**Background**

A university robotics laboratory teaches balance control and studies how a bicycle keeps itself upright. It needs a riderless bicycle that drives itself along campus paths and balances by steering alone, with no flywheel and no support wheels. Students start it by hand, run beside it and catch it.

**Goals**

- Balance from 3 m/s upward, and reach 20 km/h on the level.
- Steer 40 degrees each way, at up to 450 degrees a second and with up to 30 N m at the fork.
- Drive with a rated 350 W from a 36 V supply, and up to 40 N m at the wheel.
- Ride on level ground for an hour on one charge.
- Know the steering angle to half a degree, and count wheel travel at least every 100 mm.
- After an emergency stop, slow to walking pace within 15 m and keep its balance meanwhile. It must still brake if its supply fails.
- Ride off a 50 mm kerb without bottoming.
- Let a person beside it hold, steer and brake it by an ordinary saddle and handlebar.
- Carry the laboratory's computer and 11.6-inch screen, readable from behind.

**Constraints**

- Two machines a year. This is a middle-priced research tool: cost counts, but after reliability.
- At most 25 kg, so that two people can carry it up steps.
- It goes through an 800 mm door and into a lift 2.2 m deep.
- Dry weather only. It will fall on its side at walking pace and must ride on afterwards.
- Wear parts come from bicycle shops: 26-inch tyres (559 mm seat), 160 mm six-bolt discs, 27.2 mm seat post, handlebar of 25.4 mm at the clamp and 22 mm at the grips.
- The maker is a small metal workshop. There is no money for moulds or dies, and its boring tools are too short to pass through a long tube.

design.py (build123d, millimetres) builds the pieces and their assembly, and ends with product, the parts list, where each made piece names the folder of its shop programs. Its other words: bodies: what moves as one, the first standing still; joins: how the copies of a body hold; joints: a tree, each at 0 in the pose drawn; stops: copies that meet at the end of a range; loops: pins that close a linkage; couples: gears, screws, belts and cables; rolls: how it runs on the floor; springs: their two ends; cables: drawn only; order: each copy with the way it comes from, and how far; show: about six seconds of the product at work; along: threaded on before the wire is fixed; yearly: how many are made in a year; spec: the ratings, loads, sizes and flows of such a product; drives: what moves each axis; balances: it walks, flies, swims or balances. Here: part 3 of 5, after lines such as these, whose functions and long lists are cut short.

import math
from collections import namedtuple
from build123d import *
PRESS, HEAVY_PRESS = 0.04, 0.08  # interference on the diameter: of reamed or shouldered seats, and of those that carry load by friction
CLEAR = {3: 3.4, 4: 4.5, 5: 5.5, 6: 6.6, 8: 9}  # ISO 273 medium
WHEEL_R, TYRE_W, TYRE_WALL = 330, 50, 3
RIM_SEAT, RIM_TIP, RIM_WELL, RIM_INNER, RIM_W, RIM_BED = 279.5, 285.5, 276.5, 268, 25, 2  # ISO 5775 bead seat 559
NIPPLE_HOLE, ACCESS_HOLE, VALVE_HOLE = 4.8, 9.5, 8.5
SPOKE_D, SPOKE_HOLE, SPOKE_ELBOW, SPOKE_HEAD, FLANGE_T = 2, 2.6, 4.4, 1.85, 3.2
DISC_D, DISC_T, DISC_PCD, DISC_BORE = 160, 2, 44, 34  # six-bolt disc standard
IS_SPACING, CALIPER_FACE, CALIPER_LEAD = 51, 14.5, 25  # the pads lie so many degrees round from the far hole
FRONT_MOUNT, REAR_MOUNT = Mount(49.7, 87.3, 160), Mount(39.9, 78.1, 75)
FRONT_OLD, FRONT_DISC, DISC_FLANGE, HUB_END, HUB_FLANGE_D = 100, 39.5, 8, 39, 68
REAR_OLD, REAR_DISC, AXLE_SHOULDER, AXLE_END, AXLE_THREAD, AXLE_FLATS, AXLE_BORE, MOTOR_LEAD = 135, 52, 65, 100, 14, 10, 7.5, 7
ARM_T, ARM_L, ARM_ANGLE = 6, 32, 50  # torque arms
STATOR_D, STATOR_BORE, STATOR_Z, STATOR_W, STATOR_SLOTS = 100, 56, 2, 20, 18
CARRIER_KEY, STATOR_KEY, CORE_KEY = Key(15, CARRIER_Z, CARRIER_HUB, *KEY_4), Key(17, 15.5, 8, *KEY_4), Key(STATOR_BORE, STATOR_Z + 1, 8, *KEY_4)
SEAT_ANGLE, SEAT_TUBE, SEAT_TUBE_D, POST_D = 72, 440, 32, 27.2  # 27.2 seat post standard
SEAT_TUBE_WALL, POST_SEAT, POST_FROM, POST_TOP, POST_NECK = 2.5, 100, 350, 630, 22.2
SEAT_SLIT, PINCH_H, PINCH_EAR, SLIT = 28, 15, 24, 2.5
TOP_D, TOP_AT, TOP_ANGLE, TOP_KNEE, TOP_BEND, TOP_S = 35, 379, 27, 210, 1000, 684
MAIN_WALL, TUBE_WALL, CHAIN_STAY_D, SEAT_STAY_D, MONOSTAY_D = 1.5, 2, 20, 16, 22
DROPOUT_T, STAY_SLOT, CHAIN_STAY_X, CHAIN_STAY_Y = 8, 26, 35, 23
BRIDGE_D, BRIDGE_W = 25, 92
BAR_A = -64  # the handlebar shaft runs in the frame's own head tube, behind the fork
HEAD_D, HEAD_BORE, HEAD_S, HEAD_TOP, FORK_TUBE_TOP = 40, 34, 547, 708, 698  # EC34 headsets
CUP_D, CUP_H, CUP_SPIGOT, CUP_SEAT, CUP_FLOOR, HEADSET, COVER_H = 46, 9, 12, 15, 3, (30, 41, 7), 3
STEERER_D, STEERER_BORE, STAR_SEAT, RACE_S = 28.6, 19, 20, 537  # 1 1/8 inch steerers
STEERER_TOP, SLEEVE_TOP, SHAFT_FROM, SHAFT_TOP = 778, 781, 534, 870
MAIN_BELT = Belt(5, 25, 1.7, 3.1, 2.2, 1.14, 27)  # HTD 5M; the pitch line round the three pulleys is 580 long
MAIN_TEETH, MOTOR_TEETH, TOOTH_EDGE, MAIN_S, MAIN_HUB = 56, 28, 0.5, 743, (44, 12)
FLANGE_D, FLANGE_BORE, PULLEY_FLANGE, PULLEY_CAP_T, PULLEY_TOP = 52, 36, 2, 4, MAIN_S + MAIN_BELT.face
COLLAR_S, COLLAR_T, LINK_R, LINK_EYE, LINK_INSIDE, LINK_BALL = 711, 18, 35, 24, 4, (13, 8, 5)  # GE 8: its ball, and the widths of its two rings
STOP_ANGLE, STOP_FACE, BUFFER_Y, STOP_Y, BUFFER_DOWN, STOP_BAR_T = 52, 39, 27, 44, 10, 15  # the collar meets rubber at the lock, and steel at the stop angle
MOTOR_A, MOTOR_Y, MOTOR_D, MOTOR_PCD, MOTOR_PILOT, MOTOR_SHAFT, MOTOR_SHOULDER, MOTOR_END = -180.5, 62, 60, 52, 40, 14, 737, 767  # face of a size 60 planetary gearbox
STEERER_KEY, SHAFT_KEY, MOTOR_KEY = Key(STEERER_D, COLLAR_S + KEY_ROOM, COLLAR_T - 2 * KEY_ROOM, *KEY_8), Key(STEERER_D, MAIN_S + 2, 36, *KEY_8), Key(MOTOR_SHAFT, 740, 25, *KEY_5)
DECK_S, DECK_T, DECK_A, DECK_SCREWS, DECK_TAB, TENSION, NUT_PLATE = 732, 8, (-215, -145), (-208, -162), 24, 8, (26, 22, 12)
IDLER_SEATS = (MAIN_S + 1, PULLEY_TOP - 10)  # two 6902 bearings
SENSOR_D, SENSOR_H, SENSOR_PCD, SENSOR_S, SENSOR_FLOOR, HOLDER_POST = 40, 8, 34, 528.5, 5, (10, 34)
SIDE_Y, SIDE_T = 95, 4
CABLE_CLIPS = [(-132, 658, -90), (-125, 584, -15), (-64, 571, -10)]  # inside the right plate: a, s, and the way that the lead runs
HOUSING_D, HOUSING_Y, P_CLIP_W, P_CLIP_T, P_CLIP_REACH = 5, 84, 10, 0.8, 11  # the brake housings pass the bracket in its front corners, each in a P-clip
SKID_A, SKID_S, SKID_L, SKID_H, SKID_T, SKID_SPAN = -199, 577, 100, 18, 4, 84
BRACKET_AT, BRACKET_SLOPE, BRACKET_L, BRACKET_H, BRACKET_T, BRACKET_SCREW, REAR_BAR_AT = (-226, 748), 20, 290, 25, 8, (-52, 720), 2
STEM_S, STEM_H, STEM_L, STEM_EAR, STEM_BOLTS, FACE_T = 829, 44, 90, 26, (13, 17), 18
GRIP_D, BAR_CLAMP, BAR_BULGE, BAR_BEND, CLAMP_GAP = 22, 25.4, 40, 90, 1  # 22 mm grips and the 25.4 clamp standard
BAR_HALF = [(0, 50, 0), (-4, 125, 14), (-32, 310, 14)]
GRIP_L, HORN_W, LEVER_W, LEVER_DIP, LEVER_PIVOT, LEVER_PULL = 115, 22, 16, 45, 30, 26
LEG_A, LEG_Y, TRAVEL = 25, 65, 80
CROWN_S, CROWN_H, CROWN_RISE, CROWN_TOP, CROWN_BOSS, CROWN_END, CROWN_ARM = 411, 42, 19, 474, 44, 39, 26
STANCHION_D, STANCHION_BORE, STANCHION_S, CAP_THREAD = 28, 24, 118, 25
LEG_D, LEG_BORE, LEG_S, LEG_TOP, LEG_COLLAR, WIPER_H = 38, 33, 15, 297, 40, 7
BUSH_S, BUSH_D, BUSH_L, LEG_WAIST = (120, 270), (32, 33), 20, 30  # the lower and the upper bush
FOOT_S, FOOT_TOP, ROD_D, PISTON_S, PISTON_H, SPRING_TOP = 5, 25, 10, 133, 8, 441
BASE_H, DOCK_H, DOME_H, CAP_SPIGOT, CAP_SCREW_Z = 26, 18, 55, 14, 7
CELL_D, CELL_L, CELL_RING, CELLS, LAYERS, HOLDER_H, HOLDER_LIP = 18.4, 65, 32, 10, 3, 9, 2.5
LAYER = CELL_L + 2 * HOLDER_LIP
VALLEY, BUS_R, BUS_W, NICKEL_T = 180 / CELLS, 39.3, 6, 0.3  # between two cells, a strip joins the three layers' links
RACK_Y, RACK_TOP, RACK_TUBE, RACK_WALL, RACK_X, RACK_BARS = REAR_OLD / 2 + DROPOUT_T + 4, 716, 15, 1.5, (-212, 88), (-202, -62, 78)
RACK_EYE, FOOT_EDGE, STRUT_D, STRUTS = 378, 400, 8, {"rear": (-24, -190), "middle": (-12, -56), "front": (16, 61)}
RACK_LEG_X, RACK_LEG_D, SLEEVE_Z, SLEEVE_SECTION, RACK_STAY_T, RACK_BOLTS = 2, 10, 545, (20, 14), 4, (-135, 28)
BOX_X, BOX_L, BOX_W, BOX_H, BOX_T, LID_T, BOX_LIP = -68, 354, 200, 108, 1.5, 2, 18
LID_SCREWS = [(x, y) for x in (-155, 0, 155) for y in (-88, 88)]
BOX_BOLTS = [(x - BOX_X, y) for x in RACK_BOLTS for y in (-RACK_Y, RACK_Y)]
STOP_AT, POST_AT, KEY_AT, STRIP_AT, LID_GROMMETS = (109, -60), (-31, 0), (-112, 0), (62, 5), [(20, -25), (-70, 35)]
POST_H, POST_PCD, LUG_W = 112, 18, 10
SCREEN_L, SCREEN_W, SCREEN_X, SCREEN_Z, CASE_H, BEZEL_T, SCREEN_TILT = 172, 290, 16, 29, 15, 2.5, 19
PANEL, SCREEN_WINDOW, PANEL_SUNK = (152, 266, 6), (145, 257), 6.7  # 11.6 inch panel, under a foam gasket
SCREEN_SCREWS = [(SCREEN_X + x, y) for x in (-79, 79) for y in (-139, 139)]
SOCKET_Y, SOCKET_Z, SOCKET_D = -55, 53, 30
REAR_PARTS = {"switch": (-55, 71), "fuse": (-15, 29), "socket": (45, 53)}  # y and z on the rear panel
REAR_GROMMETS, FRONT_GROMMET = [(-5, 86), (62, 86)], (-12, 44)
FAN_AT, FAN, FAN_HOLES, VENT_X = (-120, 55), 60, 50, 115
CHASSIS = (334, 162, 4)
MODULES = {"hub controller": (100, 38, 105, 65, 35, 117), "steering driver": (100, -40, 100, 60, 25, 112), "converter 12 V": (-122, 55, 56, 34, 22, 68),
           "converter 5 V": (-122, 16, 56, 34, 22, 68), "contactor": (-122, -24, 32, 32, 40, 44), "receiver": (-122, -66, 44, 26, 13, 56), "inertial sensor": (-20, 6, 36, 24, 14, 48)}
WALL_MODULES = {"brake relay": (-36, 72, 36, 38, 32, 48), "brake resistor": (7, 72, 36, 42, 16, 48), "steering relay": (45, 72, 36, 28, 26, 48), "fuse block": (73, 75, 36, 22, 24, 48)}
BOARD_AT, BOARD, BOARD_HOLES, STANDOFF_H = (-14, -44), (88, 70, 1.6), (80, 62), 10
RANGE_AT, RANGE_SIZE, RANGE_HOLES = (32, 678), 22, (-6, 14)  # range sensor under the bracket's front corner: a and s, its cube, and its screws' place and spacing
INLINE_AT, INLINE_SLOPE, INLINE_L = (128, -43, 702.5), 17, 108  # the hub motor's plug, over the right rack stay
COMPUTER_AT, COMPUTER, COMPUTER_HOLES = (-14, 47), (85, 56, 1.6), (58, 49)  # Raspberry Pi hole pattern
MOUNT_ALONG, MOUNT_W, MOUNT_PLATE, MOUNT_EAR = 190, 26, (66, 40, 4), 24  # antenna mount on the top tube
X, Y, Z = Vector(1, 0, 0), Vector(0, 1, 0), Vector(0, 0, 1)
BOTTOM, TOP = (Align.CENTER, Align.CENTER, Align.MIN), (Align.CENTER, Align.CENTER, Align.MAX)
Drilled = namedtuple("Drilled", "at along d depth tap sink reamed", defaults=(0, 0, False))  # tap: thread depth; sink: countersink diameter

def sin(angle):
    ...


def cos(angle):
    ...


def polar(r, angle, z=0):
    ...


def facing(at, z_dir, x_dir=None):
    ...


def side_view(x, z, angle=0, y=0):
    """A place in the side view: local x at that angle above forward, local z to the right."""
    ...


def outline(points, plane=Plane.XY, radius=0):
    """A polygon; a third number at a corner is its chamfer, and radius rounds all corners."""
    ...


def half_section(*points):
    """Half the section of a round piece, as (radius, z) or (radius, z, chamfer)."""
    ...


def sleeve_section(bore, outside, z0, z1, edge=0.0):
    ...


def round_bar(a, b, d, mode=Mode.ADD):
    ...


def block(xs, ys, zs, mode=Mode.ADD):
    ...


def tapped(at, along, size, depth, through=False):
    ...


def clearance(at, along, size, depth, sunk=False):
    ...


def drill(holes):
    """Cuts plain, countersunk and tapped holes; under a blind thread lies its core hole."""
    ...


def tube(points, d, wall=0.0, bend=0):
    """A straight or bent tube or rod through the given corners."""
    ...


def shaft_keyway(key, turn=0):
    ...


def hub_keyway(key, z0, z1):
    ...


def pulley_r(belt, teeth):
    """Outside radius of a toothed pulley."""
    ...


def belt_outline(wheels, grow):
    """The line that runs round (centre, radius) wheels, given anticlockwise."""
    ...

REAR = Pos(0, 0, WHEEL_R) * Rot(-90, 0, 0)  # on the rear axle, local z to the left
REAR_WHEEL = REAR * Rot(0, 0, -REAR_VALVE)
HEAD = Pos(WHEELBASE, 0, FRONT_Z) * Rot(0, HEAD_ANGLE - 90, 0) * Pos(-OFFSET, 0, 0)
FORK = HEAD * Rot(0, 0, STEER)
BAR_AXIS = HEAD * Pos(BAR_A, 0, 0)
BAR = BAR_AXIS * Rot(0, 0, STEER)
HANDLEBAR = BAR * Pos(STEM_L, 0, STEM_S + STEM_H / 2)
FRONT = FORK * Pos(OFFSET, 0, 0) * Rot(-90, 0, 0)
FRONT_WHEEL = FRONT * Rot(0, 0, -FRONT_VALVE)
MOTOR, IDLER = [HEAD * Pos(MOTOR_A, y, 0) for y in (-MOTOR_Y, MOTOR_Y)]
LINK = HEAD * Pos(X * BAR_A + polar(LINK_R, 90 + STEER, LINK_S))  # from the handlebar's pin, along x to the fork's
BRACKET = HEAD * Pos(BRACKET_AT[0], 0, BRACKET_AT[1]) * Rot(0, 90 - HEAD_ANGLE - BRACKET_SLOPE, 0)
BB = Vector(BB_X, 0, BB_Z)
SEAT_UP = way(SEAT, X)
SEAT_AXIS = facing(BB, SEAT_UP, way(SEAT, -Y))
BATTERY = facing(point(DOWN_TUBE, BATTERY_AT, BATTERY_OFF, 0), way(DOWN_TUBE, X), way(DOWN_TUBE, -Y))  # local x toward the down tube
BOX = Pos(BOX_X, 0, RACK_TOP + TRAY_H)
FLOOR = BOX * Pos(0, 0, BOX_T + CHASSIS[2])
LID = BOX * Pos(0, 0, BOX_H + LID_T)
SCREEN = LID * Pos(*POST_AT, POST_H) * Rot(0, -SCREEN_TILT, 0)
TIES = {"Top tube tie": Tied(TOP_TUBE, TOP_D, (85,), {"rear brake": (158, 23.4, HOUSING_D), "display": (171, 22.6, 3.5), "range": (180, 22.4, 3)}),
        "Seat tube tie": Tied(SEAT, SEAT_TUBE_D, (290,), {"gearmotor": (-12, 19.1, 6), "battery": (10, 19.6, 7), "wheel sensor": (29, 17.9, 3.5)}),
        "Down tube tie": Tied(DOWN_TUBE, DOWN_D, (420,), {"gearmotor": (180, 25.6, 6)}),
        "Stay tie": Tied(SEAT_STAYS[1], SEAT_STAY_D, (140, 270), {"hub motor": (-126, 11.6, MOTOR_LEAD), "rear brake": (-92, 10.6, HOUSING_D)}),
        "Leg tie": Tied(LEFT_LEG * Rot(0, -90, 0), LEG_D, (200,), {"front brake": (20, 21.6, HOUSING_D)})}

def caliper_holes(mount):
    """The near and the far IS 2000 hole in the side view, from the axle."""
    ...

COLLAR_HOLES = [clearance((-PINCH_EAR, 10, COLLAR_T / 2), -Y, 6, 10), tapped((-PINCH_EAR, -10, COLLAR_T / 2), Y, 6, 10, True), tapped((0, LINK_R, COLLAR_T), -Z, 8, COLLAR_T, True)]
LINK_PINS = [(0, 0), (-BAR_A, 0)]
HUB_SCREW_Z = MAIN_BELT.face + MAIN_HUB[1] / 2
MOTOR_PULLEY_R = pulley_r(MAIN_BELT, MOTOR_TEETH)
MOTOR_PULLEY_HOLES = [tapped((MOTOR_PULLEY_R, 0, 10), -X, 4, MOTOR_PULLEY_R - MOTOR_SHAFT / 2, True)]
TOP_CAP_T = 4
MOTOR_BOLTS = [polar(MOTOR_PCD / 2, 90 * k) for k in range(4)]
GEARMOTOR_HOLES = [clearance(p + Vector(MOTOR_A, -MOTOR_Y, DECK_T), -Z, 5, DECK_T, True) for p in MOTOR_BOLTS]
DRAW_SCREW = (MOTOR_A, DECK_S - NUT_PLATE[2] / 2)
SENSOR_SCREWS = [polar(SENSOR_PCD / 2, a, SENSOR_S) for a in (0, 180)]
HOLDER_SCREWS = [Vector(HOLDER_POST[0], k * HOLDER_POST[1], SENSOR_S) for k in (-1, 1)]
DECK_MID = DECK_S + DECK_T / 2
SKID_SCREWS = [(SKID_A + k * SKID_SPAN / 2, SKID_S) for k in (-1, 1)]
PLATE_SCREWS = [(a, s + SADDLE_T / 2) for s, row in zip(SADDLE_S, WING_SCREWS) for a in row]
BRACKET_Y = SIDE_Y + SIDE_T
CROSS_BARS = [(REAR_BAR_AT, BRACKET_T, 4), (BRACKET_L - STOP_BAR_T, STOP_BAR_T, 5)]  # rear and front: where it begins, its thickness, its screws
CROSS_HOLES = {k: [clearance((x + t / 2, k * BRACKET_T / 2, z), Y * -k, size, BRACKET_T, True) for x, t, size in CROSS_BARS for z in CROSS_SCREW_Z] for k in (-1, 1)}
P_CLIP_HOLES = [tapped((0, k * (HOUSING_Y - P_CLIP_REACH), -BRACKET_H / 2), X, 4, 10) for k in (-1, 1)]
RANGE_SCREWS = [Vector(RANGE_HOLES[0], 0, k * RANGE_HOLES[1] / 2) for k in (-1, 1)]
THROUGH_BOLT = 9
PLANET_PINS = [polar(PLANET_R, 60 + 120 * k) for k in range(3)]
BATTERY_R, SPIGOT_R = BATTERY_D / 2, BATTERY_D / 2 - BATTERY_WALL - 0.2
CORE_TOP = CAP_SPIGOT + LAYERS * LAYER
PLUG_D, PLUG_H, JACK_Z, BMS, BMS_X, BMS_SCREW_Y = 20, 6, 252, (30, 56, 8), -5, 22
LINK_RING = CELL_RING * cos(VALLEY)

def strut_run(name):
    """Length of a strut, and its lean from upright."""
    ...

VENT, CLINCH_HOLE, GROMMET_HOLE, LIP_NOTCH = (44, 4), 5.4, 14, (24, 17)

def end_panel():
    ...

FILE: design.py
def make_front_panel():
    with BuildPart() as part:
        extrude(end_panel(), BOX_T)
        with Locations((SOCKET_Y, SOCKET_Z)):
            Hole(SOCKET_D / 2 + 0.2)
        with Locations(FRONT_GROMMET):
            Hole(GROMMET_HOLE / 2)
    return part.part


SWITCH_D, FUSE_D, XT60, XT60_HOLES = 22, 16, (16, 8.4), 25
SOCKET_HOLES = [clearance(Vector(REAR_PARTS["socket"]) + X * k * XT60_HOLES / 2, Z, 3, BOX_T) for k in (-1, 1)]


def make_rear_panel():
    with BuildPart() as part:
        with BuildSketch():
            add(end_panel())
            for at, d in ((REAR_PARTS["switch"], SWITCH_D + 0.3), (REAR_PARTS["fuse"], FUSE_D + 0.3), *[(p, GROMMET_HOLE) for p in REAR_GROMMETS]):
                with Locations(at):
                    Circle(d / 2, mode=Mode.SUBTRACT)
            with Locations(REAR_PARTS["socket"]):
                Rectangle(*XT60, mode=Mode.SUBTRACT)
        extrude(amount=BOX_T)
        drill(SOCKET_HOLES)
    return part.part


POST_SCREWS = [Vector(POST_AT) + polar(POST_PCD / 2, 120 * k) for k in range(3)]
STRIP_SCREWS = [(STRIP_AT[0] + k * 24, STRIP_AT[1]) for k in (-1, 1)]
POST_PLATE = (70, 3)


def make_lid():
    with BuildPart() as part:
        with BuildSketch():
            RectangleRounded(BOX_L, BOX_W, 3)
            for places, d in ((LID_SCREWS, CLEAR[4]), (POST_SCREWS, CLEAR[4]), (STRIP_SCREWS, CLEAR[3]), (LID_GROMMETS, GROMMET_HOLE), ([STOP_AT], SWITCH_D + 0.3), ([KEY_AT], 12.3)):
                with Locations(*places):
                    Circle(d / 2, mode=Mode.SUBTRACT)
        extrude(amount=LID_T)
    return part.part


def make_post_plate():  # spreads a push on the screen over the lid
    with BuildPart() as part:
        with BuildSketch():
            Circle(POST_PLATE[0] / 2)
            with PolarLocations(POST_PCD / 2, 3):
                Circle(CLEAR[4] / 2, mode=Mode.SUBTRACT)
        extrude(amount=POST_PLATE[1])
    return part.part


def corners(at, size):
    return [(at[0] + i * size[0] / 2, at[1] + j * size[1] / 2) for i in (-1, 1) for j in (-1, 1)]


MODULE_SCREWS = [(x + k * span / 2, y) for x, y, *_, span in MODULES.values() for k in (-1, 1)]
BOARD_POSTS, COMPUTER_POSTS = corners(BOARD_AT, BOARD_HOLES), corners((COMPUTER_AT[0] + 10, COMPUTER_AT[1]), COMPUTER_HOLES)
CHASSIS_TAPS = [tapped((*p, CHASSIS[2]), -Z, 3, CHASSIS[2], True) for p in MODULE_SCREWS]
STANDOFF_D = 4.2


def make_chassis():
    with BuildPart() as part:
        with BuildSketch():
            RectangleRounded(*CHASSIS[:2], 6)
            with Locations(*BOX_BOLTS):
                RectangleRounded(20, 15, 4)
            with Locations(BOARD_AT):
                RectangleRounded(66, 56, 6, mode=Mode.SUBTRACT)
            for x, y, length, width, *_ in [*MODULES.values(), (COMPUTER_AT[0] + 10, COMPUTER_AT[1], 58, 52)]:
                if length > 50:
                    with Locations((x, y)):
                        RectangleRounded(length - 14, width - 14, 6, mode=Mode.SUBTRACT)
        extrude(amount=CHASSIS[2])
        drill(CHASSIS_TAPS + [clearance(p, Z, 5, CHASSIS[2]) for p in BOX_BOLTS] + [Drilled(Vector(p), Z, STANDOFF_D, CHASSIS[2]) for p in BOARD_POSTS + COMPUTER_POSTS])
    return part.part


def make_interface_board():
    with BuildPart() as part:
        with BuildSketch():
            Rectangle(*BOARD[:2])
            with GridLocations(*BOARD_HOLES, 2, 2):
                Circle(1.6, mode=Mode.SUBTRACT)
        extrude(amount=BOARD[2])
    return part.part


CLEVIS_W, CLEVIS_R, LUG_R, SLOT_FLOOR, TILT_STOP = 26, 17, 13, 15, 45
LUG_CORNER = polar(18, TILT_STOP + math.degrees(math.acos(SLOT_FLOOR / 18)) - 90)  # meets the slot's floor at the end of the tilt


def make_screen_post():
    with BuildPart() as part:
        for z, length, width in ((0, 30, 30), (30, 27, 26), (POST_H - 40, 2 * CLEVIS_R - 2, CLEVIS_W), (POST_H - 24, 2 * CLEVIS_R, CLEVIS_W)):
            with BuildSketch(Plane.XY.offset(z)):
                RectangleRounded(length, width, 12 - z / 12)
        loft(ruled=True)
        with BuildSketch(Plane.XZ):
            with Locations((0, POST_H)):
                Circle(CLEVIS_R)
                Rectangle(2 * CLEVIS_R, 24, align=(Align.CENTER, Align.MAX))
        extrude(amount=CLEVIS_W / 2, both=True)
        block((-30, 30), (-LUG_W / 2, LUG_W / 2), (POST_H - SLOT_FLOOR, POST_H + 30), Mode.SUBTRACT)
        drill([Drilled(Vector(0, -CLEVIS_W / 2, POST_H), Y, 6.3, CLEVIS_W), *[Drilled(p - Vector(POST_AT), Z, 3.3, 16) for p in POST_SCREWS]])
    return part.part


CASE_TOP = SCREEN_Z + CASE_H
SCREEN_CABLE = (-45, 35)


def make_screen_case():
    with BuildPart() as part:
        with BuildSketch(Plane.XY.offset(SCREEN_Z)):
            with Locations((SCREEN_X, 0)):
                RectangleRounded(SCREEN_L, SCREEN_W, 6)
        extrude(amount=CASE_H)
        chamfer(part.edges().group_by(Axis.Z)[0], 4)
        with BuildSketch(Plane.XZ):
            Circle(LUG_R)
            Polygon((-LUG_CORNER.X, LUG_CORNER.Y), (LUG_CORNER.X, LUG_CORNER.Y), (26, SCREEN_Z), (-22, SCREEN_Z), align=None)
        extrude(amount=LUG_W / 2, both=True)
        with BuildSketch(Plane.XY.offset(CASE_TOP)):
            with Locations((SCREEN_X, 0)):
                Rectangle(PANEL[0] + 0.6, PANEL[1] + 0.6)
        extrude(amount=-PANEL_SUNK, mode=Mode.SUBTRACT)
        with BuildSketch(Plane.XY.offset(CASE_TOP)):
            with Locations((SCREEN_X, 0)):
                RectangleRounded(PANEL[0] - 6, PANEL[1] - 6, 4)
        extrude(amount=2.5 - CASE_H, mode=Mode.SUBTRACT)
        drill([Drilled(Y * -LUG_W / 2, Y, 6.3, LUG_W), Drilled(Vector(*SCREEN_CABLE, SCREEN_Z), Z, 10, 4), *[Drilled(Vector(*p, CASE_TOP), -Z, 2.3, 9) for p in SCREEN_SCREWS]])
    return part.part


def make_screen_bezel():
    with BuildPart() as part:
        with BuildSketch():
            with Locations((SCREEN_X, 0)):
                RectangleRounded(SCREEN_L, SCREEN_W, 6)
                Rectangle(*SCREEN_WINDOW, mode=Mode.SUBTRACT)
            with Locations(*SCREEN_SCREWS):
                Circle(1.6, mode=Mode.SUBTRACT)
        extrude(amount=BEZEL_T)
    return part.part


def mount_half(side):
    block((-MOUNT_W / 2, MOUNT_W / 2), (-MOUNT_EAR - 5, MOUNT_EAR + 5), (side * CLAMP_GAP / 2, side * 8))
    round_bar(X * -MOUNT_W / 2, X * MOUNT_W / 2, TOP_D + 6)
    block((-MOUNT_W, MOUNT_W), (-MOUNT_W, MOUNT_W), (side * CLAMP_GAP / 2, -side * TOP_D), Mode.SUBTRACT)


def top_tube_seat():
    with BuildSketch(Plane.YZ) as section:
        Circle((TOP_D - PRESS) / 2)
    axis = Axis((0, 0, -TOP_BEND), Y)
    revolve(section.sketch.rotate(axis, -2), axis, 4, mode=Mode.SUBTRACT)


MOUNT_TOP = TOP_D / 2 + 12


def make_antenna_mount():
    with BuildPart() as part:
        mount_half(1)
        block((-MOUNT_W / 2, MOUNT_W / 2), (-8, 8), (TOP_D / 2, MOUNT_TOP - 1))
        with BuildSketch(Plane.XY.offset(MOUNT_TOP)):
            RectangleRounded(*MOUNT_PLATE[:2], 5)
        extrude(amount=-MOUNT_PLATE[2])
        top_tube_seat()
        drill([Drilled(Y * k * MOUNT_EAR, Z, 2.3, 8) for k in (-1, 1)])
    return part.part


def make_mount_strap():
    with BuildPart() as part:
        mount_half(-1)
        top_tube_seat()
        drill([Drilled(Y * k * MOUNT_EAR, -Z, 3.2, 8) for k in (-1, 1)])
    return part.part


# ---------------------------------------------------------------- bought pieces
def turned(*points):
    with BuildPart() as part:
        revolve(half_section(*points), Axis.Z)
    return part.part


def make_ring(bore, outside, height, z=0):
    """Washers, seals, bumpers and bearing rings."""
    with BuildPart() as part:
        revolve(sleeve_section(bore, outside, z, z + height), Axis.Z)
    return part.part


def hexagon(flats, z0, z1, mode=Mode.ADD):
    with BuildSketch(Plane.XY.offset(z0)) as section:
        RegularPolygon(flats / 2, 6, major_radius=False)
    extrude(section.sketch, z1 - z0, mode=mode)


def make_screw(standard):
    kind, size = standard.split()
    d, length = (float(v) for v in size.lstrip("M").split("x"))
    r = d / 2
    button = {6: 10.5, 8: 14}.get(d, 1.9 * d) / 2
    head = {"ISO4762": [(r, 0), (0.75 * d + 0.5, 0), (0.75 * d + 0.5, d, 0.1 * d), (0, d)],
            "ISO4026": [(r, 0), (0, 0)],
            "ISO7380": [(r, 0), (button, 0), (button, 0.08 * d), (0.75 * d, 0.33 * d), (0.38 * d, 0.55 * d), (0, 0.55 * d)],
            "ISO10642": [(r, -0.62 * d), (1.12 * d, 0), (0, 0)],
            "TAPPING": [(r, 0), (0.95 * d, 0), (0.95 * d, 0.45 * d), (0.62 * d, 0.8 * d), (0, 0.8 * d)]}[kind]
    with BuildPart() as part:
        revolve(half_section((0, -length), (r, -length, 0.1 * d), *head), Axis.Z)
        hexagon(d * {"ISO4762": 0.8, "ISO4026": 0.5}.get(kind, 0.6), head[-1][1] - 0.4 * d, head[-1][1], Mode.SUBTRACT)
    return part.part


def make_nut(d, flats, height):
    with BuildPart() as part:
        hexagon(flats, 0, height)
        Hole(d / 2)
    return part.part


BEARINGS = {"6001": (12, 28, 8), "6002": (15, 32, 9), "6003": (17, 35, 10), "6902": (15, 28, 7), "608": (8, 22, 7)}


def make_inner_ring(name):
    bore, outside, width = BEARINGS[name]
    return make_ring(bore, bore + 0.32 * (outside - bore), width)


def make_outer_ring(name):
    bore, outside, width = BEARINGS[name]
    return make_ring(bore + 0.32 * (outside - bore) + 0.2, outside, width)


def make_headset_ring(inner):  # angular contact: the inner ring bears on the outer one's cone
    r, k = HEADSET[0 if inner else 1] / 2, 0 if inner else 0.1
    return turned((r, 0), (16.8 + k, 0), (16.8 + k, 2.5), (18.6 + k, 4.5), (18.6 + k, HEADSET[2]), (r, HEADSET[2]))


def make_clip(groove, outside, height, mouth):
    with BuildPart() as part:
        revolve(sleeve_section(groove, outside, 0, height), Axis.Z)
        block((0, outside), (-mouth / 2, mouth / 2), (0, height), Mode.SUBTRACT)
    return part.part


def make_link_ring(inner):  # GE 8 spherical plain bearing, about the middle of its ball
    ball, wide, narrow = LINK_BALL
    with BuildPart() as part:
        revolve(sleeve_section(8, 16, -wide / 2, wide / 2) if inner else sleeve_section(8, 16, -narrow / 2, narrow / 2), Axis.Z)
        Sphere(ball / 2, mode=Mode.INTERSECT) if inner else Sphere(ball / 2 + 0.03, mode=Mode.SUBTRACT)
    return part.part


def make_key(key):
    with BuildPart() as part:
        with BuildSketch():
            SlotOverall(key.length, key.width)
        extrude(amount=key.height)
    return part.part


def make_tyre():
    mid, r, bead = WHEEL_R - TYRE_W / 2, TYRE_W / 2, RIM_W / 2 - 1.5
    shoulder, inner = (mid - r * cos(45), r * sin(45)), (mid - math.sqrt((r - TYRE_WALL) ** 2 - 64), 8)
    with BuildPart() as part:
        with BuildSketch(Plane.XZ):
            with BuildLine():
                for k in (-1, 1):
                    Polyline([(x, k * z) for x, z in (inner, (RIM_SEAT, 8), (RIM_SEAT, bead), (RIM_TIP + 0.1, bead), (RIM_TIP + 0.4, 14), shoulder)])
                ThreePointArc(shoulder, (WHEEL_R, 0), (shoulder[0], -shoulder[1]))
                ThreePointArc(inner, (WHEEL_R - TYRE_WALL, 0), (inner[0], -inner[1]))
            make_face()
        revolve(axis=Axis.Z)
    return part.part


def make_inner_tube():
    mid, r = WHEEL_R - TYRE_W / 2, TYRE_W / 2 - TYRE_WALL - 0.1
    with BuildPart() as part:
        Torus(mid, r)
        round_bar(X * (RIM_INNER - 24), X * (mid - r + 2), 8)
        Torus(mid, r - 0.9, mode=Mode.SUBTRACT)
        round_bar(X * (RIM_INNER - 24), X * mid, 3, Mode.SUBTRACT)
    return part.part


def make_rim_tape():
    with BuildPart() as part:
        revolve(sleeve_section(2 * RIM_WELL, 2 * RIM_WELL + 1, -6, 6), Axis.Z)
        round_bar(X * RIM_INNER, X * RIM_TIP, VALVE_HOLE, Mode.SUBTRACT)
    return part.part


def make_spoke(wheel):
    with BuildPart() as part:
        tube([Z * SPOKE_HEAD, Z * -SPOKE_ELBOW, Vector(wheel.length, 0, -SPOKE_ELBOW)], SPOKE_D, bend=2)
        with Locations(Z * SPOKE_HEAD):
            Cone(1.9, 1.4, 1, align=BOTTOM)
    return part.part


def make_nipple():
    return turned((1, -12), (2, -12), (2, 0), (3, 0), (3, 2, 0.8), (1, 2))

def make_through_bolt():
    half = FRONT_OLD / 2 + DROPOUT_T
    with BuildPart() as part:
        revolve(half_section((0, -half - 16), (8, -half - 16, 2), (9, -half), (THROUGH_BOLT / 2, -half), (THROUGH_BOLT / 2, half + 11, 0.8), (0, half + 11)), Axis.Z)
        block((-4, 4), (-62, 0), (-half - 16, -half - 11))
    return part.part


def make_axle_washer():  # spreads the nut's force from the axle's shoulder over the dropout
    height = REAR_OLD / 2 - AXLE_SHOULDER
    with BuildPart() as part:
        revolve(sleeve_section(AXLE_THREAD + 0.2, 24, 0, height), Axis.Z)
        for k in (-1, 1):
            block((k * (AXLE_FLATS / 2 + 0.05), k * 8), (-6, 6), (0, height))
    return part.part


AXLE_NUT, NUT_FLATS = REAR_OLD / 2 + DROPOUT_T + ARM_T, 21


def make_axle_nut():  # with a nylon insert
    with BuildPart() as part:
        hexagon(NUT_FLATS, 0, 12.8)
        with Locations(Z * 12.8):
            Cone(9.8, 8.4, 4.2, align=BOTTOM)
        Hole(AXLE_THREAD / 2)
    return part.part


def make_axle_boot():  # caps the left nut, grips the motor's lead and closes the hollow axle
    lead = MOTOR_LEAD / 2 - SEAL_GRIP
    with BuildPart() as part:
        revolve(half_section((10, AXLE_NUT + 2), (14, AXLE_NUT + 2), (14, AXLE_END - 1), (7, AXLE_END + 4), (lead, AXLE_END + 4), (lead, AXLE_END), (10, AXLE_END)), Axis.Z)
        hexagon(NUT_FLATS - 2 * SEAL_GRIP, AXLE_NUT, AXLE_NUT + 12.8, Mode.SUBTRACT)
    return part.part


def caliper_ears(mount):
    """The IS 2000 holes as the caliper sees them: its pads lie on +x, and z points to the left."""
    return [polar(p.length, mount.angle + CALIPER_LEAD - math.degrees(math.atan2(p.Y, p.X)), CALIPER_FACE) for p in caliper_holes(mount)]


def make_caliper(mount):  # with its adapter
    half, ears = [(62, 14), (82, 33), (98, 33), (98, 22), (108, 22)], caliper_ears(mount)
    with BuildPart() as part:
        extrude(Pos(0, 0, -11) * outline(half + [(x, -y) for x, y in reversed(half)], radius=3), 11 + CALIPER_FACE)
        round_bar((74, 0, -11), (74, 0, -13), 18)
        extrude(belt_outline([(ears[0], 6.5), (Vector(72, 10, CALIPER_FACE), 6.5), (ears[1], 6.5)], 0), 12, dir=-Z)
        revolve(sleeve_section(10, DISC_D + 4, -1.3, 1.3), Axis.Z, mode=Mode.SUBTRACT)
        drill([Drilled(p, -Z, 6, 12) for p in ears])
    return part.part


def make_stator():
    with BuildPart() as part:
        with BuildSketch(Plane.XY.offset(STATOR_Z)):
            Circle(STATOR_D / 2)
            Circle(STATOR_D / 2 - 2.5, mode=Mode.SUBTRACT)
            with PolarLocations(STATOR_D / 2, STATOR_SLOTS, 180 / STATOR_SLOTS):
                Rectangle(8, 2.5, mode=Mode.SUBTRACT)
            with PolarLocations(39, STATOR_SLOTS):
                Rectangle(19, 5)
            Circle(STATOR_BORE / 2 + 4)
            Circle(STATOR_BORE / 2, mode=Mode.SUBTRACT)
        extrude(amount=STATOR_W)
        hub_keyway(CORE_KEY, STATOR_Z, STATOR_Z + STATOR_W)
    return part.part


def make_coil():
    with BuildPart() as part:
        with BuildSketch(Plane(Vector(33, 0, STATOR_Z + STATOR_W / 2), x_dir=Y, z_dir=X)):
            RectangleRounded(11, STATOR_W + 5, 3)
            Rectangle(5, STATOR_W, mode=Mode.SUBTRACT)
        extrude(amount=13.5)
    return part.part


def make_gearmotor():
    r = MOTOR_D / 2
    with BuildPart() as part:
        revolve(half_section((0, DECK_S - 155), (20, DECK_S - 155, 2), (20, DECK_S - 137), (28.5, DECK_S - 137, 2), (28.5, DECK_S - 64), (27, DECK_S - 64), (27, DECK_S - 62), (r, DECK_S - 62),
                             (r, DECK_S, 0.5), (MOTOR_PILOT / 2, DECK_S), (MOTOR_PILOT / 2, DECK_S + 3, 0.5), (8.55, DECK_S + 3), (8.55, DECK_S - 20), (0, DECK_S - 20)), Axis.Z)
        drill([Drilled(p + Z * DECK_S, -Z, 5, 11) for p in MOTOR_BOLTS])
    return part.part


def make_gearmotor_shaft():
    r = MOTOR_SHAFT / 2 - 0.01
    with BuildPart() as part:
        revolve(half_section((0, DECK_S - 19.9), (8.5, DECK_S - 19.9), (8.5, MOTOR_SHOULDER), (r, MOTOR_SHOULDER), (r, MOTOR_END, 0.5), (0, MOTOR_END)), Axis.Z)
        shaft_keyway(MOTOR_KEY)
        drill([Drilled(Z * MOTOR_END, -Z, 5, 15)])
    return part.part


def make_main_belt():  # drawn without its teeth
    wheels = [(X * BAR_A, pulley_r(MAIN_BELT, MAIN_TEETH)), *[(Vector(MOTOR_A, y), MOTOR_PULLEY_R) for y in (MOTOR_Y, -MOTOR_Y)]]
    with BuildPart() as part:
        extrude(belt_outline(wheels, MAIN_BELT.back), MAIN_BELT.width, dir=Z)
        extrude(belt_outline(wheels, 0), MAIN_BELT.width, dir=Z, mode=Mode.SUBTRACT)
    return part.part


def make_angle_sensor():
    with BuildPart() as part:
        round_bar(Z * (SENSOR_S - SENSOR_H), Z * SENSOR_S, SENSOR_D)
        drill([clearance(p, -Z, 3, SENSOR_H) for p in SENSOR_SCREWS])
    return part.part


CLIP_EYE = (6, -4)


def make_cable_clip():  # the lead runs along x
    with BuildPart() as part:
        block((-5, 5), (-5, 9), (-8, 0))
        fillet(part.edges().filter_by(Axis.Z), 2)
        drill([Drilled(Vector(), -Z, 4, 8), Drilled(Vector(-5, *CLIP_EYE), X, 2.2, 10)])
    return part.part


P_CLIP_EYE = (P_CLIP_REACH, HOUSING_D / 2 + P_CLIP_T)


def make_housing_clip():  # the housing runs along x
    with BuildPart() as part:
        with BuildSketch(Plane.YZ):
            with Locations((-P_CLIP_W / 2, 0)):
                Rectangle(P_CLIP_W / 2 + P_CLIP_REACH, 2 * P_CLIP_T, align=Align.MIN)
            with Locations(P_CLIP_EYE):
                Circle(HOUSING_D / 2 + P_CLIP_T)
                Circle(HOUSING_D / 2, mode=Mode.SUBTRACT)
        extrude(amount=P_CLIP_W / 2, both=True)
        drill([clearance(Vector(), Z, 4, 2 * P_CLIP_T)])
    return part.part


DAMPER_S, STANCHION_TOP = 240, CROWN_S + CROWN_H


def make_damper():
    t, bore = CAP_THREAD / 2, ROD_D / 2 + 0.05
    return turned((bore, DAMPER_S), (11, DAMPER_S, 1), (11, SPRING_TOP), (t, SPRING_TOP, 0.8), (t, STANCHION_TOP), (15, STANCHION_TOP), (15, STANCHION_TOP + 4, 0.8), (0, STANCHION_TOP + 4),
                  (0, DAMPER_S + TRAVEL + 30), (bore, DAMPER_S + TRAVEL + 30))


def make_damper_rod():
    return turned((3, FOOT_TOP), (ROD_D / 2, FOOT_TOP), (ROD_D / 2, DAMPER_S + 25), (0, DAMPER_S + 25), (0, FOOT_TOP + 14), (3, FOOT_TOP + 14))


SEAL_GRIP = 0.2  # a side, of a seal's lip on its shaft and of its coat in the seat


def make_lip_seal(shaft, seat, width):
    return make_ring(shaft - 2 * SEAL_GRIP, seat + 2 * SEAL_GRIP, width)


def make_wiper():
    r = STANCHION_D / 2
    seat, lip = BUSH_D[1] / 2 + SEAL_GRIP, r - SEAL_GRIP
    return turned((r + 1, -WIPER_H), (seat, -WIPER_H), (seat, 0), (r + 4, 0), (r + 4, 2), (r + 1, 5), (lip, 5), (lip, 2))


def rounded_section(plane, half_width, half_height, full=2.6):
    """An oval that is fuller than an ellipse."""
    signed = lambda v: math.copysign(abs(v) ** (2 / full), v)
    with BuildSketch(plane) as section:
        with BuildLine():
            Spline([(half_width * signed(cos(a)), half_height * signed(sin(a))) for a in range(15, 375, 30)], periodic=True)
        make_face()
    return section.sketch


# Saddle, from the top of the post: x, half the width, underside, top
SADDLE_ROWS = [(-134, 22, 54, 66), (-127, 50, 40, 70), (-105, 70, 28, 67), (-65, 70, 18, 61), (-25, 48, 18, 60), (22, 29, 33, 62), (80, 23, 37, 66), (128, 20, 38, 65), (150, 10, 44, 57)]
SADDLE_RAIL = [(-100, 34, 42), (-42, 22, -4), (34, 22, -4), (105, 8, 50)]


def make_saddle():
    with BuildPart() as part:
        loft([rounded_section(Plane((x, 0, (z0 + z1) / 2), x_dir=Y, z_dir=X), half, (z1 - z0) / 2) for x, half, z0, z1 in SADDLE_ROWS])
        for k in (-1, 1):
            tube([(x, k * y, z) for x, y, z in SADDLE_RAIL], 7, bend=20)
    return part.part


def make_saddle_clamp():
    up = polar(1, 180 - SEAT_ANGLE)
    up = Vector(up.X, 0, up.Y)
    with BuildPart() as part:
        round_bar(up * -26, up * 3, 30)
        round_bar((0, -30, -6), (0, 30, -6), 28)
        round_bar((0, -37, -6), (0, 37, -6), 13)
        round_bar(up * -30, up * 0, POST_NECK, Mode.SUBTRACT)
        for k in (-1, 1):
            round_bar((-20, k * 22, -4), (20, k * 22, -4), 7, Mode.SUBTRACT)
    return part.part


def make_clamp_lever():
    with BuildPart() as part:
        revolve(half_section((0, -20), (3, -20, 0.6), (3, 0), (7, 0), (7, 14, 2), (0, 14)), Axis.Z)
        extrude(Pos(0, -5, 0) * outline([(0, 8), (40, 12), (74, 2), (77, 7), (41, 17), (0, 13)], Plane.XZ), 10, dir=Y)
    return part.part


BAR_PATH = [Vector(x, -y, z) for x, y, z in reversed(BAR_HALF)] + [Vector(p) for p in BAR_HALF]


def make_handlebar():  # butted, with a bulge for the stem
    with BuildPart() as part:
        tube(BAR_PATH, GRIP_D, 0, BAR_BEND)
        round_bar(Y * -BAR_BULGE, Y * BAR_BULGE, BAR_CLAMP)
        for k in (-1, 1):
            knee, rise = [Vector(x, k * y, z) for x, y, z in BAR_HALF[:2]]
            with BuildSketch(Plane(Y * k * BAR_BULGE, x_dir=X, z_dir=Y * k)):
                Circle(BAR_CLAMP / 2)
            with BuildSketch(Plane((knee + rise) / 2, x_dir=Z.cross(knee - rise) * k, z_dir=rise - knee)):
                Circle(GRIP_D / 2 - 0.5)
            loft()
        with BuildPart(mode=Mode.SUBTRACT):
            tube(BAR_PATH, GRIP_D - 2 * TUBE_WALL, 0, BAR_BEND)
    return part.part


def make_grip():
    bore = GRIP_D / 2 - 0.3
    return turned((bore, 0), (16, 0, 1), (16, GRIP_L - 18), (19, GRIP_L - 4), (19, GRIP_L, 1), (bore, GRIP_L))


def make_bar_end():
    rows = [(8, 0, 11, 10), (30, 0, 13, 11), (65, -2, 13, 11), (100, -8, 11, 9), (116, -12, 6, 5)]  # x, z, half the height, half the width
    with BuildPart() as part:
        loft([rounded_section(Plane((x, 0, HORN_W / 2 + z), x_dir=Y, z_dir=X), high, wide, 2) for x, z, high, wide in rows])
        Cylinder(18, HORN_W, align=BOTTOM)
        Hole(GRIP_D / 2)
    return part.part


POD_AT, POD_T = Vector(36, 0, -14), 10


def make_lever_body():
    with BuildPart() as part:
        Cylinder(16, LEVER_W)
        extrude(Pos(0, -8, 0) * outline([(10, -8), (30, -22), (54, -22), (54, -4), (36, 8), (10, 8)], Plane.XZ), 16, dir=Y)
        round_bar((46, 0, -22), (46, 0, -44), 11)
        Hole(GRIP_D / 2)
        block((LEVER_PIVOT - 8, 60), (-3.7, 3.7), (-6, 10), Mode.SUBTRACT)
        round_bar((LEVER_PIVOT, -8, 0), (LEVER_PIVOT, 8, 0), 5)
        drill([Drilled(POD_AT - Y * 8, Y, 4, 16)])
    return part.part


def make_shifter_pod():  # no gears are fitted, so it has no cable
    with BuildPart() as part:
        with BuildSketch():
            SlotOverall(36, 16)
        extrude(amount=POD_T)
        fillet(part.edges().group_by(Axis.Z)[-1], 4)
        Hole(CLEAR[4] / 2)
    return part.part


def make_lever_blade():
    rest = LEVER_PULL - math.degrees(math.asin((LEVER_PIVOT - 16 - 5) / 100))  # pulled, its ball meets the grip
    ball = (LEVER_PIVOT + 100 * sin(rest), 100 * cos(rest))
    with BuildPart() as part:
        with BuildSketch(Plane.XZ):
            add(outline([(LEVER_PIVOT, -6), (52, -6), (62, 18), (57, 48), (ball[0] + 4, ball[1]), (ball[0] - 2, ball[1]), (49, 48), (51, 22), (LEVER_PIVOT, 6)]))
            with Locations((LEVER_PIVOT, 0)):
                Circle(6)
            with Locations(ball):
                Circle(5)
            with Locations((LEVER_PIVOT, 0)):
                Circle(2.55, mode=Mode.SUBTRACT)
        extrude(amount=3.5, both=True)
    return part.part


DISPLAY, DISPLAY_SCREWS = Pos(24, 8, 58) * Rot(0, -14, 0), [Vector(x, 31, 0) for x in (-20, 20)]


def display_clamp(side):
    with BuildSketch(Plane.XZ.offset(-38)) as half:
        Circle(BAR_CLAMP / 2 + 4)
        Rectangle(48, 20 if side > 0 else 8)
        Circle(BAR_CLAMP / 2, mode=Mode.SUBTRACT)
        with Locations((0, side * (10 + CLAMP_GAP / 2))):
            Rectangle(48, 20, mode=Mode.INTERSECT)
    extrude(half.sketch, 14)


def make_display():
    with BuildPart() as part:
        with BuildSketch(Plane(DISPLAY)):
            RectangleRounded(78, 62, 8)
        extrude(amount=-13)
        display_clamp(1)
        block((-6, 12), (24, 38), (BAR_CLAMP / 2 + 1, 44))
        drill([Drilled(p, Z, 2.3, 10) for p in DISPLAY_SCREWS])
    return part.part


def make_display_strap():
    with BuildPart() as part:
        display_clamp(-1)
        drill([Drilled(p, -Z, 3.2, 4) for p in DISPLAY_SCREWS])
    return part.part


def make_slab(length, width, height, radius=0.0):
    """Panels, links, flat antennas and boards, standing on z = 0."""
    with BuildPart() as part:
        with BuildSketch():
            RectangleRounded(length, width, radius) if radius else Rectangle(length, width)
        extrude(amount=height)
    return part.part


def make_rail_plug():
    with BuildPart() as part:
        Box(RACK_TUBE, RACK_TUBE, 2.5, align=BOTTOM)
        chamfer(part.edges().group_by(Axis.Z)[-1], 1)
        Box(RACK_TUBE - 2 * RACK_WALL, RACK_TUBE - 2 * RACK_WALL, 10, align=TOP)
    return part.part


def make_bar_plug():
    stem = (GRIP_D + PRESS) / 2 - TUBE_WALL
    return turned((0, -14), (stem, -14, 1), (stem, 0), (14, 0), (14, 3, 2), (0, 3))


def make_screen_gasket():
    with BuildPart() as part:
        with BuildSketch():
            Rectangle(*PANEL[:2])
            Rectangle(*SCREEN_WINDOW, mode=Mode.SUBTRACT)
        extrude(amount=1)
    return part.part


TAP_SOCKET = (-16, 5)  # the balance leads' socket: its place and height


def make_protection_board():
    with BuildPart() as part:
        with Locations((BMS_X, 0)):
            Box(*BMS, align=BOTTOM)
        with Locations((TAP_SOCKET[0], 0, BMS[2])):
            Box(5, 22, TAP_SOCKET[1], align=BOTTOM)
        drill([Drilled(Y * k * BMS_SCREW_Y, Z, 3.2, BMS[2]) for k in (-1, 1)])
    return part.part


def make_nickel_link():  # lies under z = 0 on two cells; its tab is folded up along them, for the bus strip
    reach = BUS_R - LINK_RING
    with BuildPart() as part:
        Box(8, 25, NICKEL_T, align=TOP)
        block((0, reach), (-BUS_W / 2, BUS_W / 2), (-NICKEL_T, 0))
        block((reach - NICKEL_T, reach), (-BUS_W / 2, BUS_W / 2), (0, 5))
    return part.part


def make_bus_strip():
    with BuildPart() as part:
        block((BUS_R, BUS_R + NICKEL_T), (-BUS_W / 2, BUS_W / 2), (CAP_SPIGOT + 1.5, CORE_TOP - 0.5))
    return part.part


def make_cell():
    return turned((0, 0), (CELL_D / 2, 0, 0.4), (CELL_D / 2, CELL_L - 1.2, 0.4), (3.3, CELL_L - 1.2), (3.3, CELL_L), (0, CELL_L))


MODULE_TAB, TERMINAL_H = 2.5, 6


def make_module(name):
    """A cased module with two tabs, ribs and a terminal strip along its top."""
    _, _, length, width, height, span = (MODULES | WALL_MODULES)[name]
    with BuildPart() as part:
        Box(length, width, height, align=BOTTOM)
        Box(span + 10, 14, MODULE_TAB, align=BOTTOM)
        block((4 - length / 2, length / 2 - 4), (-5, 5), (height, height + TERMINAL_H))
        if width > 50:
            for y in (-26, -20, -14, 14, 20, 26):
                block((-length / 2, length / 2), (y - 1.5, y + 1.5), (height - 4, height), Mode.SUBTRACT)
        drill([clearance(X * k * span / 2, Z, 3, MODULE_TAB) for k in (-1, 1)])
    return part.part


POWER_PORT, VIDEO_PORTS, PORT_Z = -31, (-16.5, -3), 3.2  # USB-C and micro HDMI, along its -y edge


def make_computer():
    with BuildPart() as part:
        Box(*COMPUTER, align=BOTTOM)
        for y, width, height in ((-18, 16, 13.5), (1, 14, 16), (19, 14, 16)):
            block((25, COMPUTER[0] / 2), (y - width / 2, y + width / 2), (0, height + COMPUTER[2]))
        block((-35, 15), (22, 27), (0, 10))
        block((-22, -8), (-7, 7), (0, 8))
        for x, width in ((POWER_PORT, 9), *[(x, 7) for x in VIDEO_PORTS]):
            block((x - width / 2, x + width / 2), (-COMPUTER[1] / 2, -21), (0, PORT_Z + 1.6))
        drill([Drilled(Vector(p), Z, 2.75, COMPUTER[2]) for p in corners((-10, 0), COMPUTER_HOLES)])
    return part.part


def make_fan():
    with BuildPart() as part:
        with BuildSketch():
            RectangleRounded(FAN, FAN, 4)
            Circle(FAN / 2 - 1.5, mode=Mode.SUBTRACT)
            Circle(12)
            with PolarLocations(20, 7):
                Rectangle(20, 5, rotation=20)
        extrude(amount=15)
        drill([Drilled(Vector(p), Z, 4, 15) for p in corners((0, 0), (FAN_HOLES, FAN_HOLES))])
    return part.part


def panel_part(d, behind, *front):
    """A round part with a threaded bush, seated on z = 0."""
    return turned((0, -behind), (d / 2 - 1, -behind), (d / 2 - 1, -12), (d / 2, -12), (d / 2, 0), *front)


def make_stop_button():  # 22 mm panel hole
    return panel_part(SWITCH_D, 42, (14.5, 0), (14.5, 8), (12, 8), (12, 12), (17, 12), (17, 22), (20, 22), (20, 37, 3), (0, 39))


def make_main_switch():
    with BuildPart() as part:
        add(panel_part(SWITCH_D, 30, (16, 0), (16, 6, 1), (8, 6), (8, 16), (0, 16)))
        block((-16, 16), (-3, 3), (14, 30))
    return part.part


def make_fuse_holder():
    return panel_part(FUSE_D, 28, (11, 0), (11, 4), (9, 4), (9, 34, 2), (0, 34))


def make_mode_switch():
    return panel_part(12, 24, (8, 0), (8, 4), (3, 6), (3, 26), (0, 26))


def make_harness_socket():
    return panel_part(SOCKET_D, 16, (19, 0), (19, 3), (14, 3), (14, 13), (0, 13))


HARNESS_PLUG = 52


def make_harness_plug():
    return turned((14, 4), (17.5, 4, 1), (17.5, 24, 1), (16, 24), (16, 40), (13, HARNESS_PLUG), (0, HARNESS_PLUG), (0, 13), (14, 13))


def make_power_socket():  # XT60E panel socket
    with BuildPart() as part:
        with BuildSketch():
            SlotOverall(XT60_HOLES + 9, 14)
            with GridLocations(XT60_HOLES, 0, 2, 1):
                Circle(CLEAR[3] / 2, mode=Mode.SUBTRACT)
        extrude(amount=3)
        block((-7.8, 7.8), (-4, 4), (-12, 12))
    return part.part


def make_power_plug():
    with BuildPart() as part:
        block((-9, 9), (-5.5, 5.5), (4, 30))
        block((-7.78, 7.78), (-3.98, 3.98), (4, 12), Mode.SUBTRACT)
    return part.part


TEST_LEADS, ANTENNA_LEAD, SCREEN_LEADS = [(2.5 * k, -1, 1.5) for k in (-1, 0, 1)], (0, 2.2, 2), [(0, -2.2, 3.5), (0, 2.2, 2.5)]  # through the lid: x, y and diameter


def make_grommet(sheet, *leads):  # closed, but for a tight hole for each lead
    r, collar = GROMMET_HOLE / 2, 3
    with BuildPart() as part:
        revolve(half_section((0, -collar), (r + 1.5, -collar), (r + 1.5, 0), (r, 0), (r, sheet), (r + 1.5, sheet), (r + 1.5, sheet + collar), (0, sheet + collar)), Axis.Z)
        drill([Drilled(Vector(x, y, -collar), Z, d - 0.3, sheet + 2 * collar) for x, y, d in leads])
    return part.part


def make_terminal_strip():
    with BuildPart() as part:
        Box(56, 16, 3, align=BOTTOM)
        Box(40, 16, 13, align=BOTTOM)
        drill([clearance(Vector(p) - Vector(STRIP_AT), Z, 3, 3) for p in STRIP_SCREWS])
    return part.part


def make_range_sensor():
    half = RANGE_SIZE / 2
    with BuildPart() as part:
        block((-half, half), (-RANGE_SIZE, 0), (-half, half))
        fillet(part.edges().filter_by(Axis.Y), 2)
        round_bar((0, -half, 0), (half + 4, -half, 0), 16)
        drill([clearance(p, -Y, 3, RANGE_SIZE) for p in RANGE_SCREWS])
    return part.part


def make_inline_plug():
    return turned((0, 0), (5, 0), (7, 14), (9, 14), (9, 62, 1), (0, 62))


def make_inline_socket():
    return turned((0, 62), (10, 62, 1), (10, INLINE_L - 6), (5, INLINE_L), (0, INLINE_L))


def make_tie(name):
    """A cable tie round a tube that lies along x, and round its cables."""
    tied = TIES[name]
    angles = [angle for angle, _, _ in tied.cables.values()]
    middle = sum(angles) / len(angles)
    centre = polar(tied.d / 2 - 4, middle)
    reach = max((polar(r, angle) - centre).length + d / 2 for angle, r, d in tied.cables.values())
    wheels = [(Vector(), tied.d / 2), (centre, reach + 0.1)]
    with BuildPart() as part:
        with BuildSketch(Plane.YZ):
            add(belt_outline(wheels, 1))
            with Locations(Pos(polar(tied.d / 2 + 2.5, middle + 180)) * Rot(0, 0, middle)):
                Rectangle(4, 5)
            add(belt_outline(wheels, 0), mode=Mode.SUBTRACT)
        extrude(amount=2, both=True)
    return part.part


def make_plug_tie():
    stay = -BRIDGE_W / 2 - RACK_STAY_T / 2 - INLINE_AT[1]
    with BuildPart() as part:
        with BuildSketch():
            for band, mode in ((1, Mode.ADD), (0, Mode.SUBTRACT)):
                Circle(9 + band, mode=mode)
                with Locations((stay, 0)):
                    Rectangle(RACK_STAY_T + 2 * band, 27.6 + band, align=(Align.CENTER, Align.MAX), mode=mode)
        extrude(amount=4)
    return part.part


def make_knurled_nut():
    return turned((3, 0), (6, 0), (6, 7.8), (12, 7.8), (12, 13.8), (3, 13.8))


# ---------------------------------------------------------------- places of the repeated pieces
FLIP = Rot(180, 0, 0)


def up(place, z):
    return place * Pos(0, 0, z)


def into(place, holes, lift=0.0):
    """A screw's place in each of these holes, its head that far above the hole's mouth."""
    return [place * facing(h.at - h.along * lift, -h.along) for h in holes]


def sides(at_y):
    return [at_y(k) for k in (-1, 1)]


def on_bar(side, from_end, dip):
    """A place on the handlebar: z outward along the grip, x forward and dipped."""
    end, knee = [Vector(x, side * y, z) for x, y, z in BAR_HALF[:0:-1]]
    out = (end - knee).normalized()
    ahead = Vector(cos(dip), 0, -sin(dip))
    return HANDLEBAR * facing(end - out * from_end, out, ahead - out * ahead.dot(out))


HEAD_SIDE, FORK_SIDE = HEAD * Rot(90, 0, 0), FORK * Rot(90, 0, 0)
DROPOUTS = [side_view(0, WHEEL_R, 0, y) for y in (-REAR_OLD / 2, REAR_OLD / 2 + DROPOUT_T)]
CUPS = [up(BAR_AXIS, HEAD_S) * FLIP, up(BAR_AXIS, HEAD_TOP), up(HEAD, HEAD_S) * FLIP, up(HEAD, FORK_TUBE_TOP)]
HEADSET_RINGS = [up(p, CUP_FLOOR) for p in CUPS]
SHAFT_ENDS = [up(BAR, STEM_S + STEM_H), up(FORK, SLEEVE_TOP)]
IDLER_BEARINGS = [up(IDLER, s) for s in IDLER_SEATS]
LINK_JOINTS = [LINK * Pos(*p, LINK_BALL[1] / 2) for p in LINK_PINS]
CLIPS = [HEAD_SIDE * Pos(a, s, SIDE_Y) * Rot(0, 0, turn) for a, s, turn in CABLE_CLIPS]
STOP_BAR = BRACKET * Pos(BRACKET_L - STOP_BAR_T, 0, 0)
HOUSING_CLIPS = [STOP_BAR * facing(h.at, -X, Z * k) for k, h in zip((-1, 1), P_CLIP_HOLES)]
STEM = up(BAR, STEM_S + STEM_H / 2)
GRIPS, HORNS, LEVERS = [sides(lambda k: on_bar(k, *at)) for at in ((HORN_W + GRIP_L, 0), (HORN_W, 8), (HORN_W + GRIP_L + LEVER_W / 2, LEVER_DIP))]
PODS = [p * facing(POD_AT + Y * k * 8, Y * k, X) for k, p in zip((1, -1), LEVERS)]
SEAT_CLAMP, COLLAR = up(SEAT_AXIS, SEAT_TUBE - PINCH_H), up(FORK, COLLAR_S)
SADDLE = Pos(BB + SEAT_UP * POST_TOP)
HUB_BEARINGS = [up(FRONT_WHEEL, z) for z in (-HUB_END, HUB_END - 8)]
DISCS = [up(FRONT_WHEEL, FRONT_DISC), up(REAR_WHEEL, REAR_DISC)]
CALIPERS = [up(axle, disc + DISC_T / 2) * Rot(0, 0, -mount.angle - CALIPER_LEAD) for axle, disc, mount in ((FRONT, FRONT_DISC, FRONT_MOUNT), (REAR, REAR_DISC, REAR_MOUNT))]
KEYED = REAR * Rot(0, 0, 180)
PLANETS = [KEYED * Pos(p) for p in PLANET_PINS]
AXLE_ENDS = [REAR * Rot(0, 180, 0), REAR]
TORQUE_ARMS = [up(DROPOUTS[0], DROPOUT_T), up(DROPOUTS[1], -ARM_T)]
LAYER_Z = [CAP_SPIGOT + k * LAYER for k in range(LAYERS)]
HOLDERS = [p for z in LAYER_Z for p in (up(BATTERY, z), up(BATTERY, z + LAYER) * FLIP)]
CELL_PLACES = [BATTERY * Pos(polar(CELL_RING, k * 360 / CELLS, z + LAYER / 2)) * Rot(180 * (k % 2), 0, 0) * Pos(0, 0, -CELL_L / 2) for z in LAYER_Z for k in range(CELLS)]
LINKED = [*range(1, CELLS - 1, 2), *range(0, CELLS, 2)]  # the lower links, then the upper ones
BUS_ANGLES = [(2 * k + 1) * VALLEY for k in LINKED]
LINKS = [BATTERY * Rot(0, 0, angle) * Pos(LINK_RING, 0, z + LAYER / 2) * Rot(180 * (k % 2 == 0), 0, 0) * Pos(0, 0, -CELL_L / 2) for z in LAYER_Z for k, angle in zip(LINKED, BUS_ANGLES)]
JACK = BATTERY * facing((0, BATTERY_R, JACK_Z), Y)
RACK_SIDES = (-RACK_Y, RACK_Y)
SLEEVE_SIDES = sides(lambda k: k * (RACK_Y + (RACK_TUBE - SLEEVE_SECTION[1]) / 2))
REAR_PANEL, FRONT_PANEL = [BOX * facing(X * x, X, Y) for x in (-BOX_L / 2, BOX_L / 2 - BOX_T)]
ON_REAR = {name: REAR_PANEL * Pos(*at) * FLIP for name, at in REAR_PARTS.items()}
HARNESS = FRONT_PANEL * Pos(SOCKET_Y, SOCKET_Z, BOX_T)
ON_MODULE = {name: FLOOR * Pos(*size[:2]) for name, size in MODULES.items()} | {name: BOX * facing((x, BOX_W / 2 - BOX_T, z), -Y, Z) for name, (x, z, *_) in WALL_MODULES.items()}
BOARD_Z = STANDOFF_H - CHASSIS[2]
INTERFACE, PI = FLOOR * Pos(*BOARD_AT, BOARD_Z), FLOOR * Pos(*COMPUTER_AT, BOARD_Z) * Rot(0, 0, 180)  # its power and video sockets face the free strip along the wall
FAN_PLACE = BOX * facing((FAN_AT[0], BOX_W / 2 - BOX_T, FAN_AT[1]), -Y, X)
STOP, MODE_SWITCH = LID * Pos(*STOP_AT), LID * Pos(*KEY_AT)
TILT_SIDES = sides(lambda k: SCREEN * facing(Y * k * CLEVIS_W / 2, Y * k))


def behind(place, sheet=BOX_T):
    """Where the nut of a panel part sits."""
    return up(place, -sheet) * FLIP


def on_key(key):
    """How far from its shaft's axis a set screw meets the key."""
    return key.d / 2 - key.sunk + key.height


def strut_places(name):
    return [side_view(STRUTS[name][0], FOOT_EDGE, 90 + strut_run(name)[1], y) for y in RACK_SIDES]


# Each kind of screw: its standard size, and its places. Those that run in a metal thread without a lock nut are set with medium threadlocker.
SCREWS = {
    "Top cap screw": ("ISO7380 M6x30", [up(p, TOP_CAP_T) for p in SHAFT_ENDS]),
    "Steerer clamp screw": ("ISO4762 M6x20", into(COLLAR, COLLAR_HOLES[:1])),
    "Link screw": ("ISO7380 M8x25", [LINK * FLIP, up(LINK_JOINTS[1], LINK_BALL[1] / 2)]),
    "Main set screw": ("ISO4026 M6x6", [up(BAR, MAIN_S + HUB_SCREW_Z) * facing(polar(tip + 6, a), polar(1, a)) for tip, a in ((on_key(SHAFT_KEY), 0), (STEERER_D / 2 - 0.02, -90))]),
    "Motor set screw": ("ISO4026 M4x8", into(up(MOTOR, MAIN_S), MOTOR_PULLEY_HOLES, on_key(MOTOR_KEY) + 8 - MOTOR_PULLEY_R)),
    "Gearmotor screw": ("ISO10642 M5x16", into(up(HEAD, DECK_S), GEARMOTOR_HOLES)),
    "Idler screw": ("ISO4762 M8x30", [up(IDLER, DECK_S - NUT_PLATE[2]) * FLIP]),
    "Draw screw": ("ISO4762 M5x25", [HEAD * facing((DRAW_SCREW[0], BRACKET_Y, DRAW_SCREW[1]), Y)]),
    "Holder screw": ("ISO7380 M4x30", [BAR_AXIS * Pos(p) * FLIP for p in HOLDER_SCREWS]),

    "Angle sensor screw": ("TAPPING 2.9x13", [BAR_AXIS * Pos(p - Z * SENSOR_H) * FLIP for p in SENSOR_SCREWS]),
    "Pulley screw": ("ISO10642 M5x20", [up(MOTOR, PULLEY_TOP + PULLEY_CAP_T)]),
    "Side plate screw": ("ISO7380 M6x16", [HEAD * facing((a, k * BRACKET_Y, s), Y * k) for k in (-1, 1) for a, s in PLATE_SCREWS]),
    "Clip screw": ("ISO7380 M4x10", [up(p, SIDE_T) for p in CLIPS]),
    "Skid screw": ("ISO7380 M4x8", [HEAD * facing((a, k * (BRACKET_Y + SKID_T), s), Y * k) for k in (-1, 1) for a, s in SKID_SCREWS]),
    "Deck screw": ("ISO10642 M4x20", [HEAD * facing((a, k * (BRACKET_Y + BRACKET_T), DECK_MID), Y * k) for k in (-1, 1) for a in DECK_SCREWS]),
    "Bracket screw": ("ISO10642 M4x12", [HEAD * facing((BRACKET_SCREW[0], k * (BRACKET_Y + BRACKET_T), BRACKET_SCREW[1]), Y * k) for k in (-1, 1)]),
    **{f"{name} bar screw": (f"ISO10642 M{size}x20", [p for k in (-1, 1) for p in into(BRACKET * Pos(0, k * (BRACKET_Y + BRACKET_T / 2), 0), [h for h in CROSS_HOLES[k] if h.d == CLEAR[size]])])
       for name, (_, _, size) in zip(("Rear", "Front"), CROSS_BARS)},
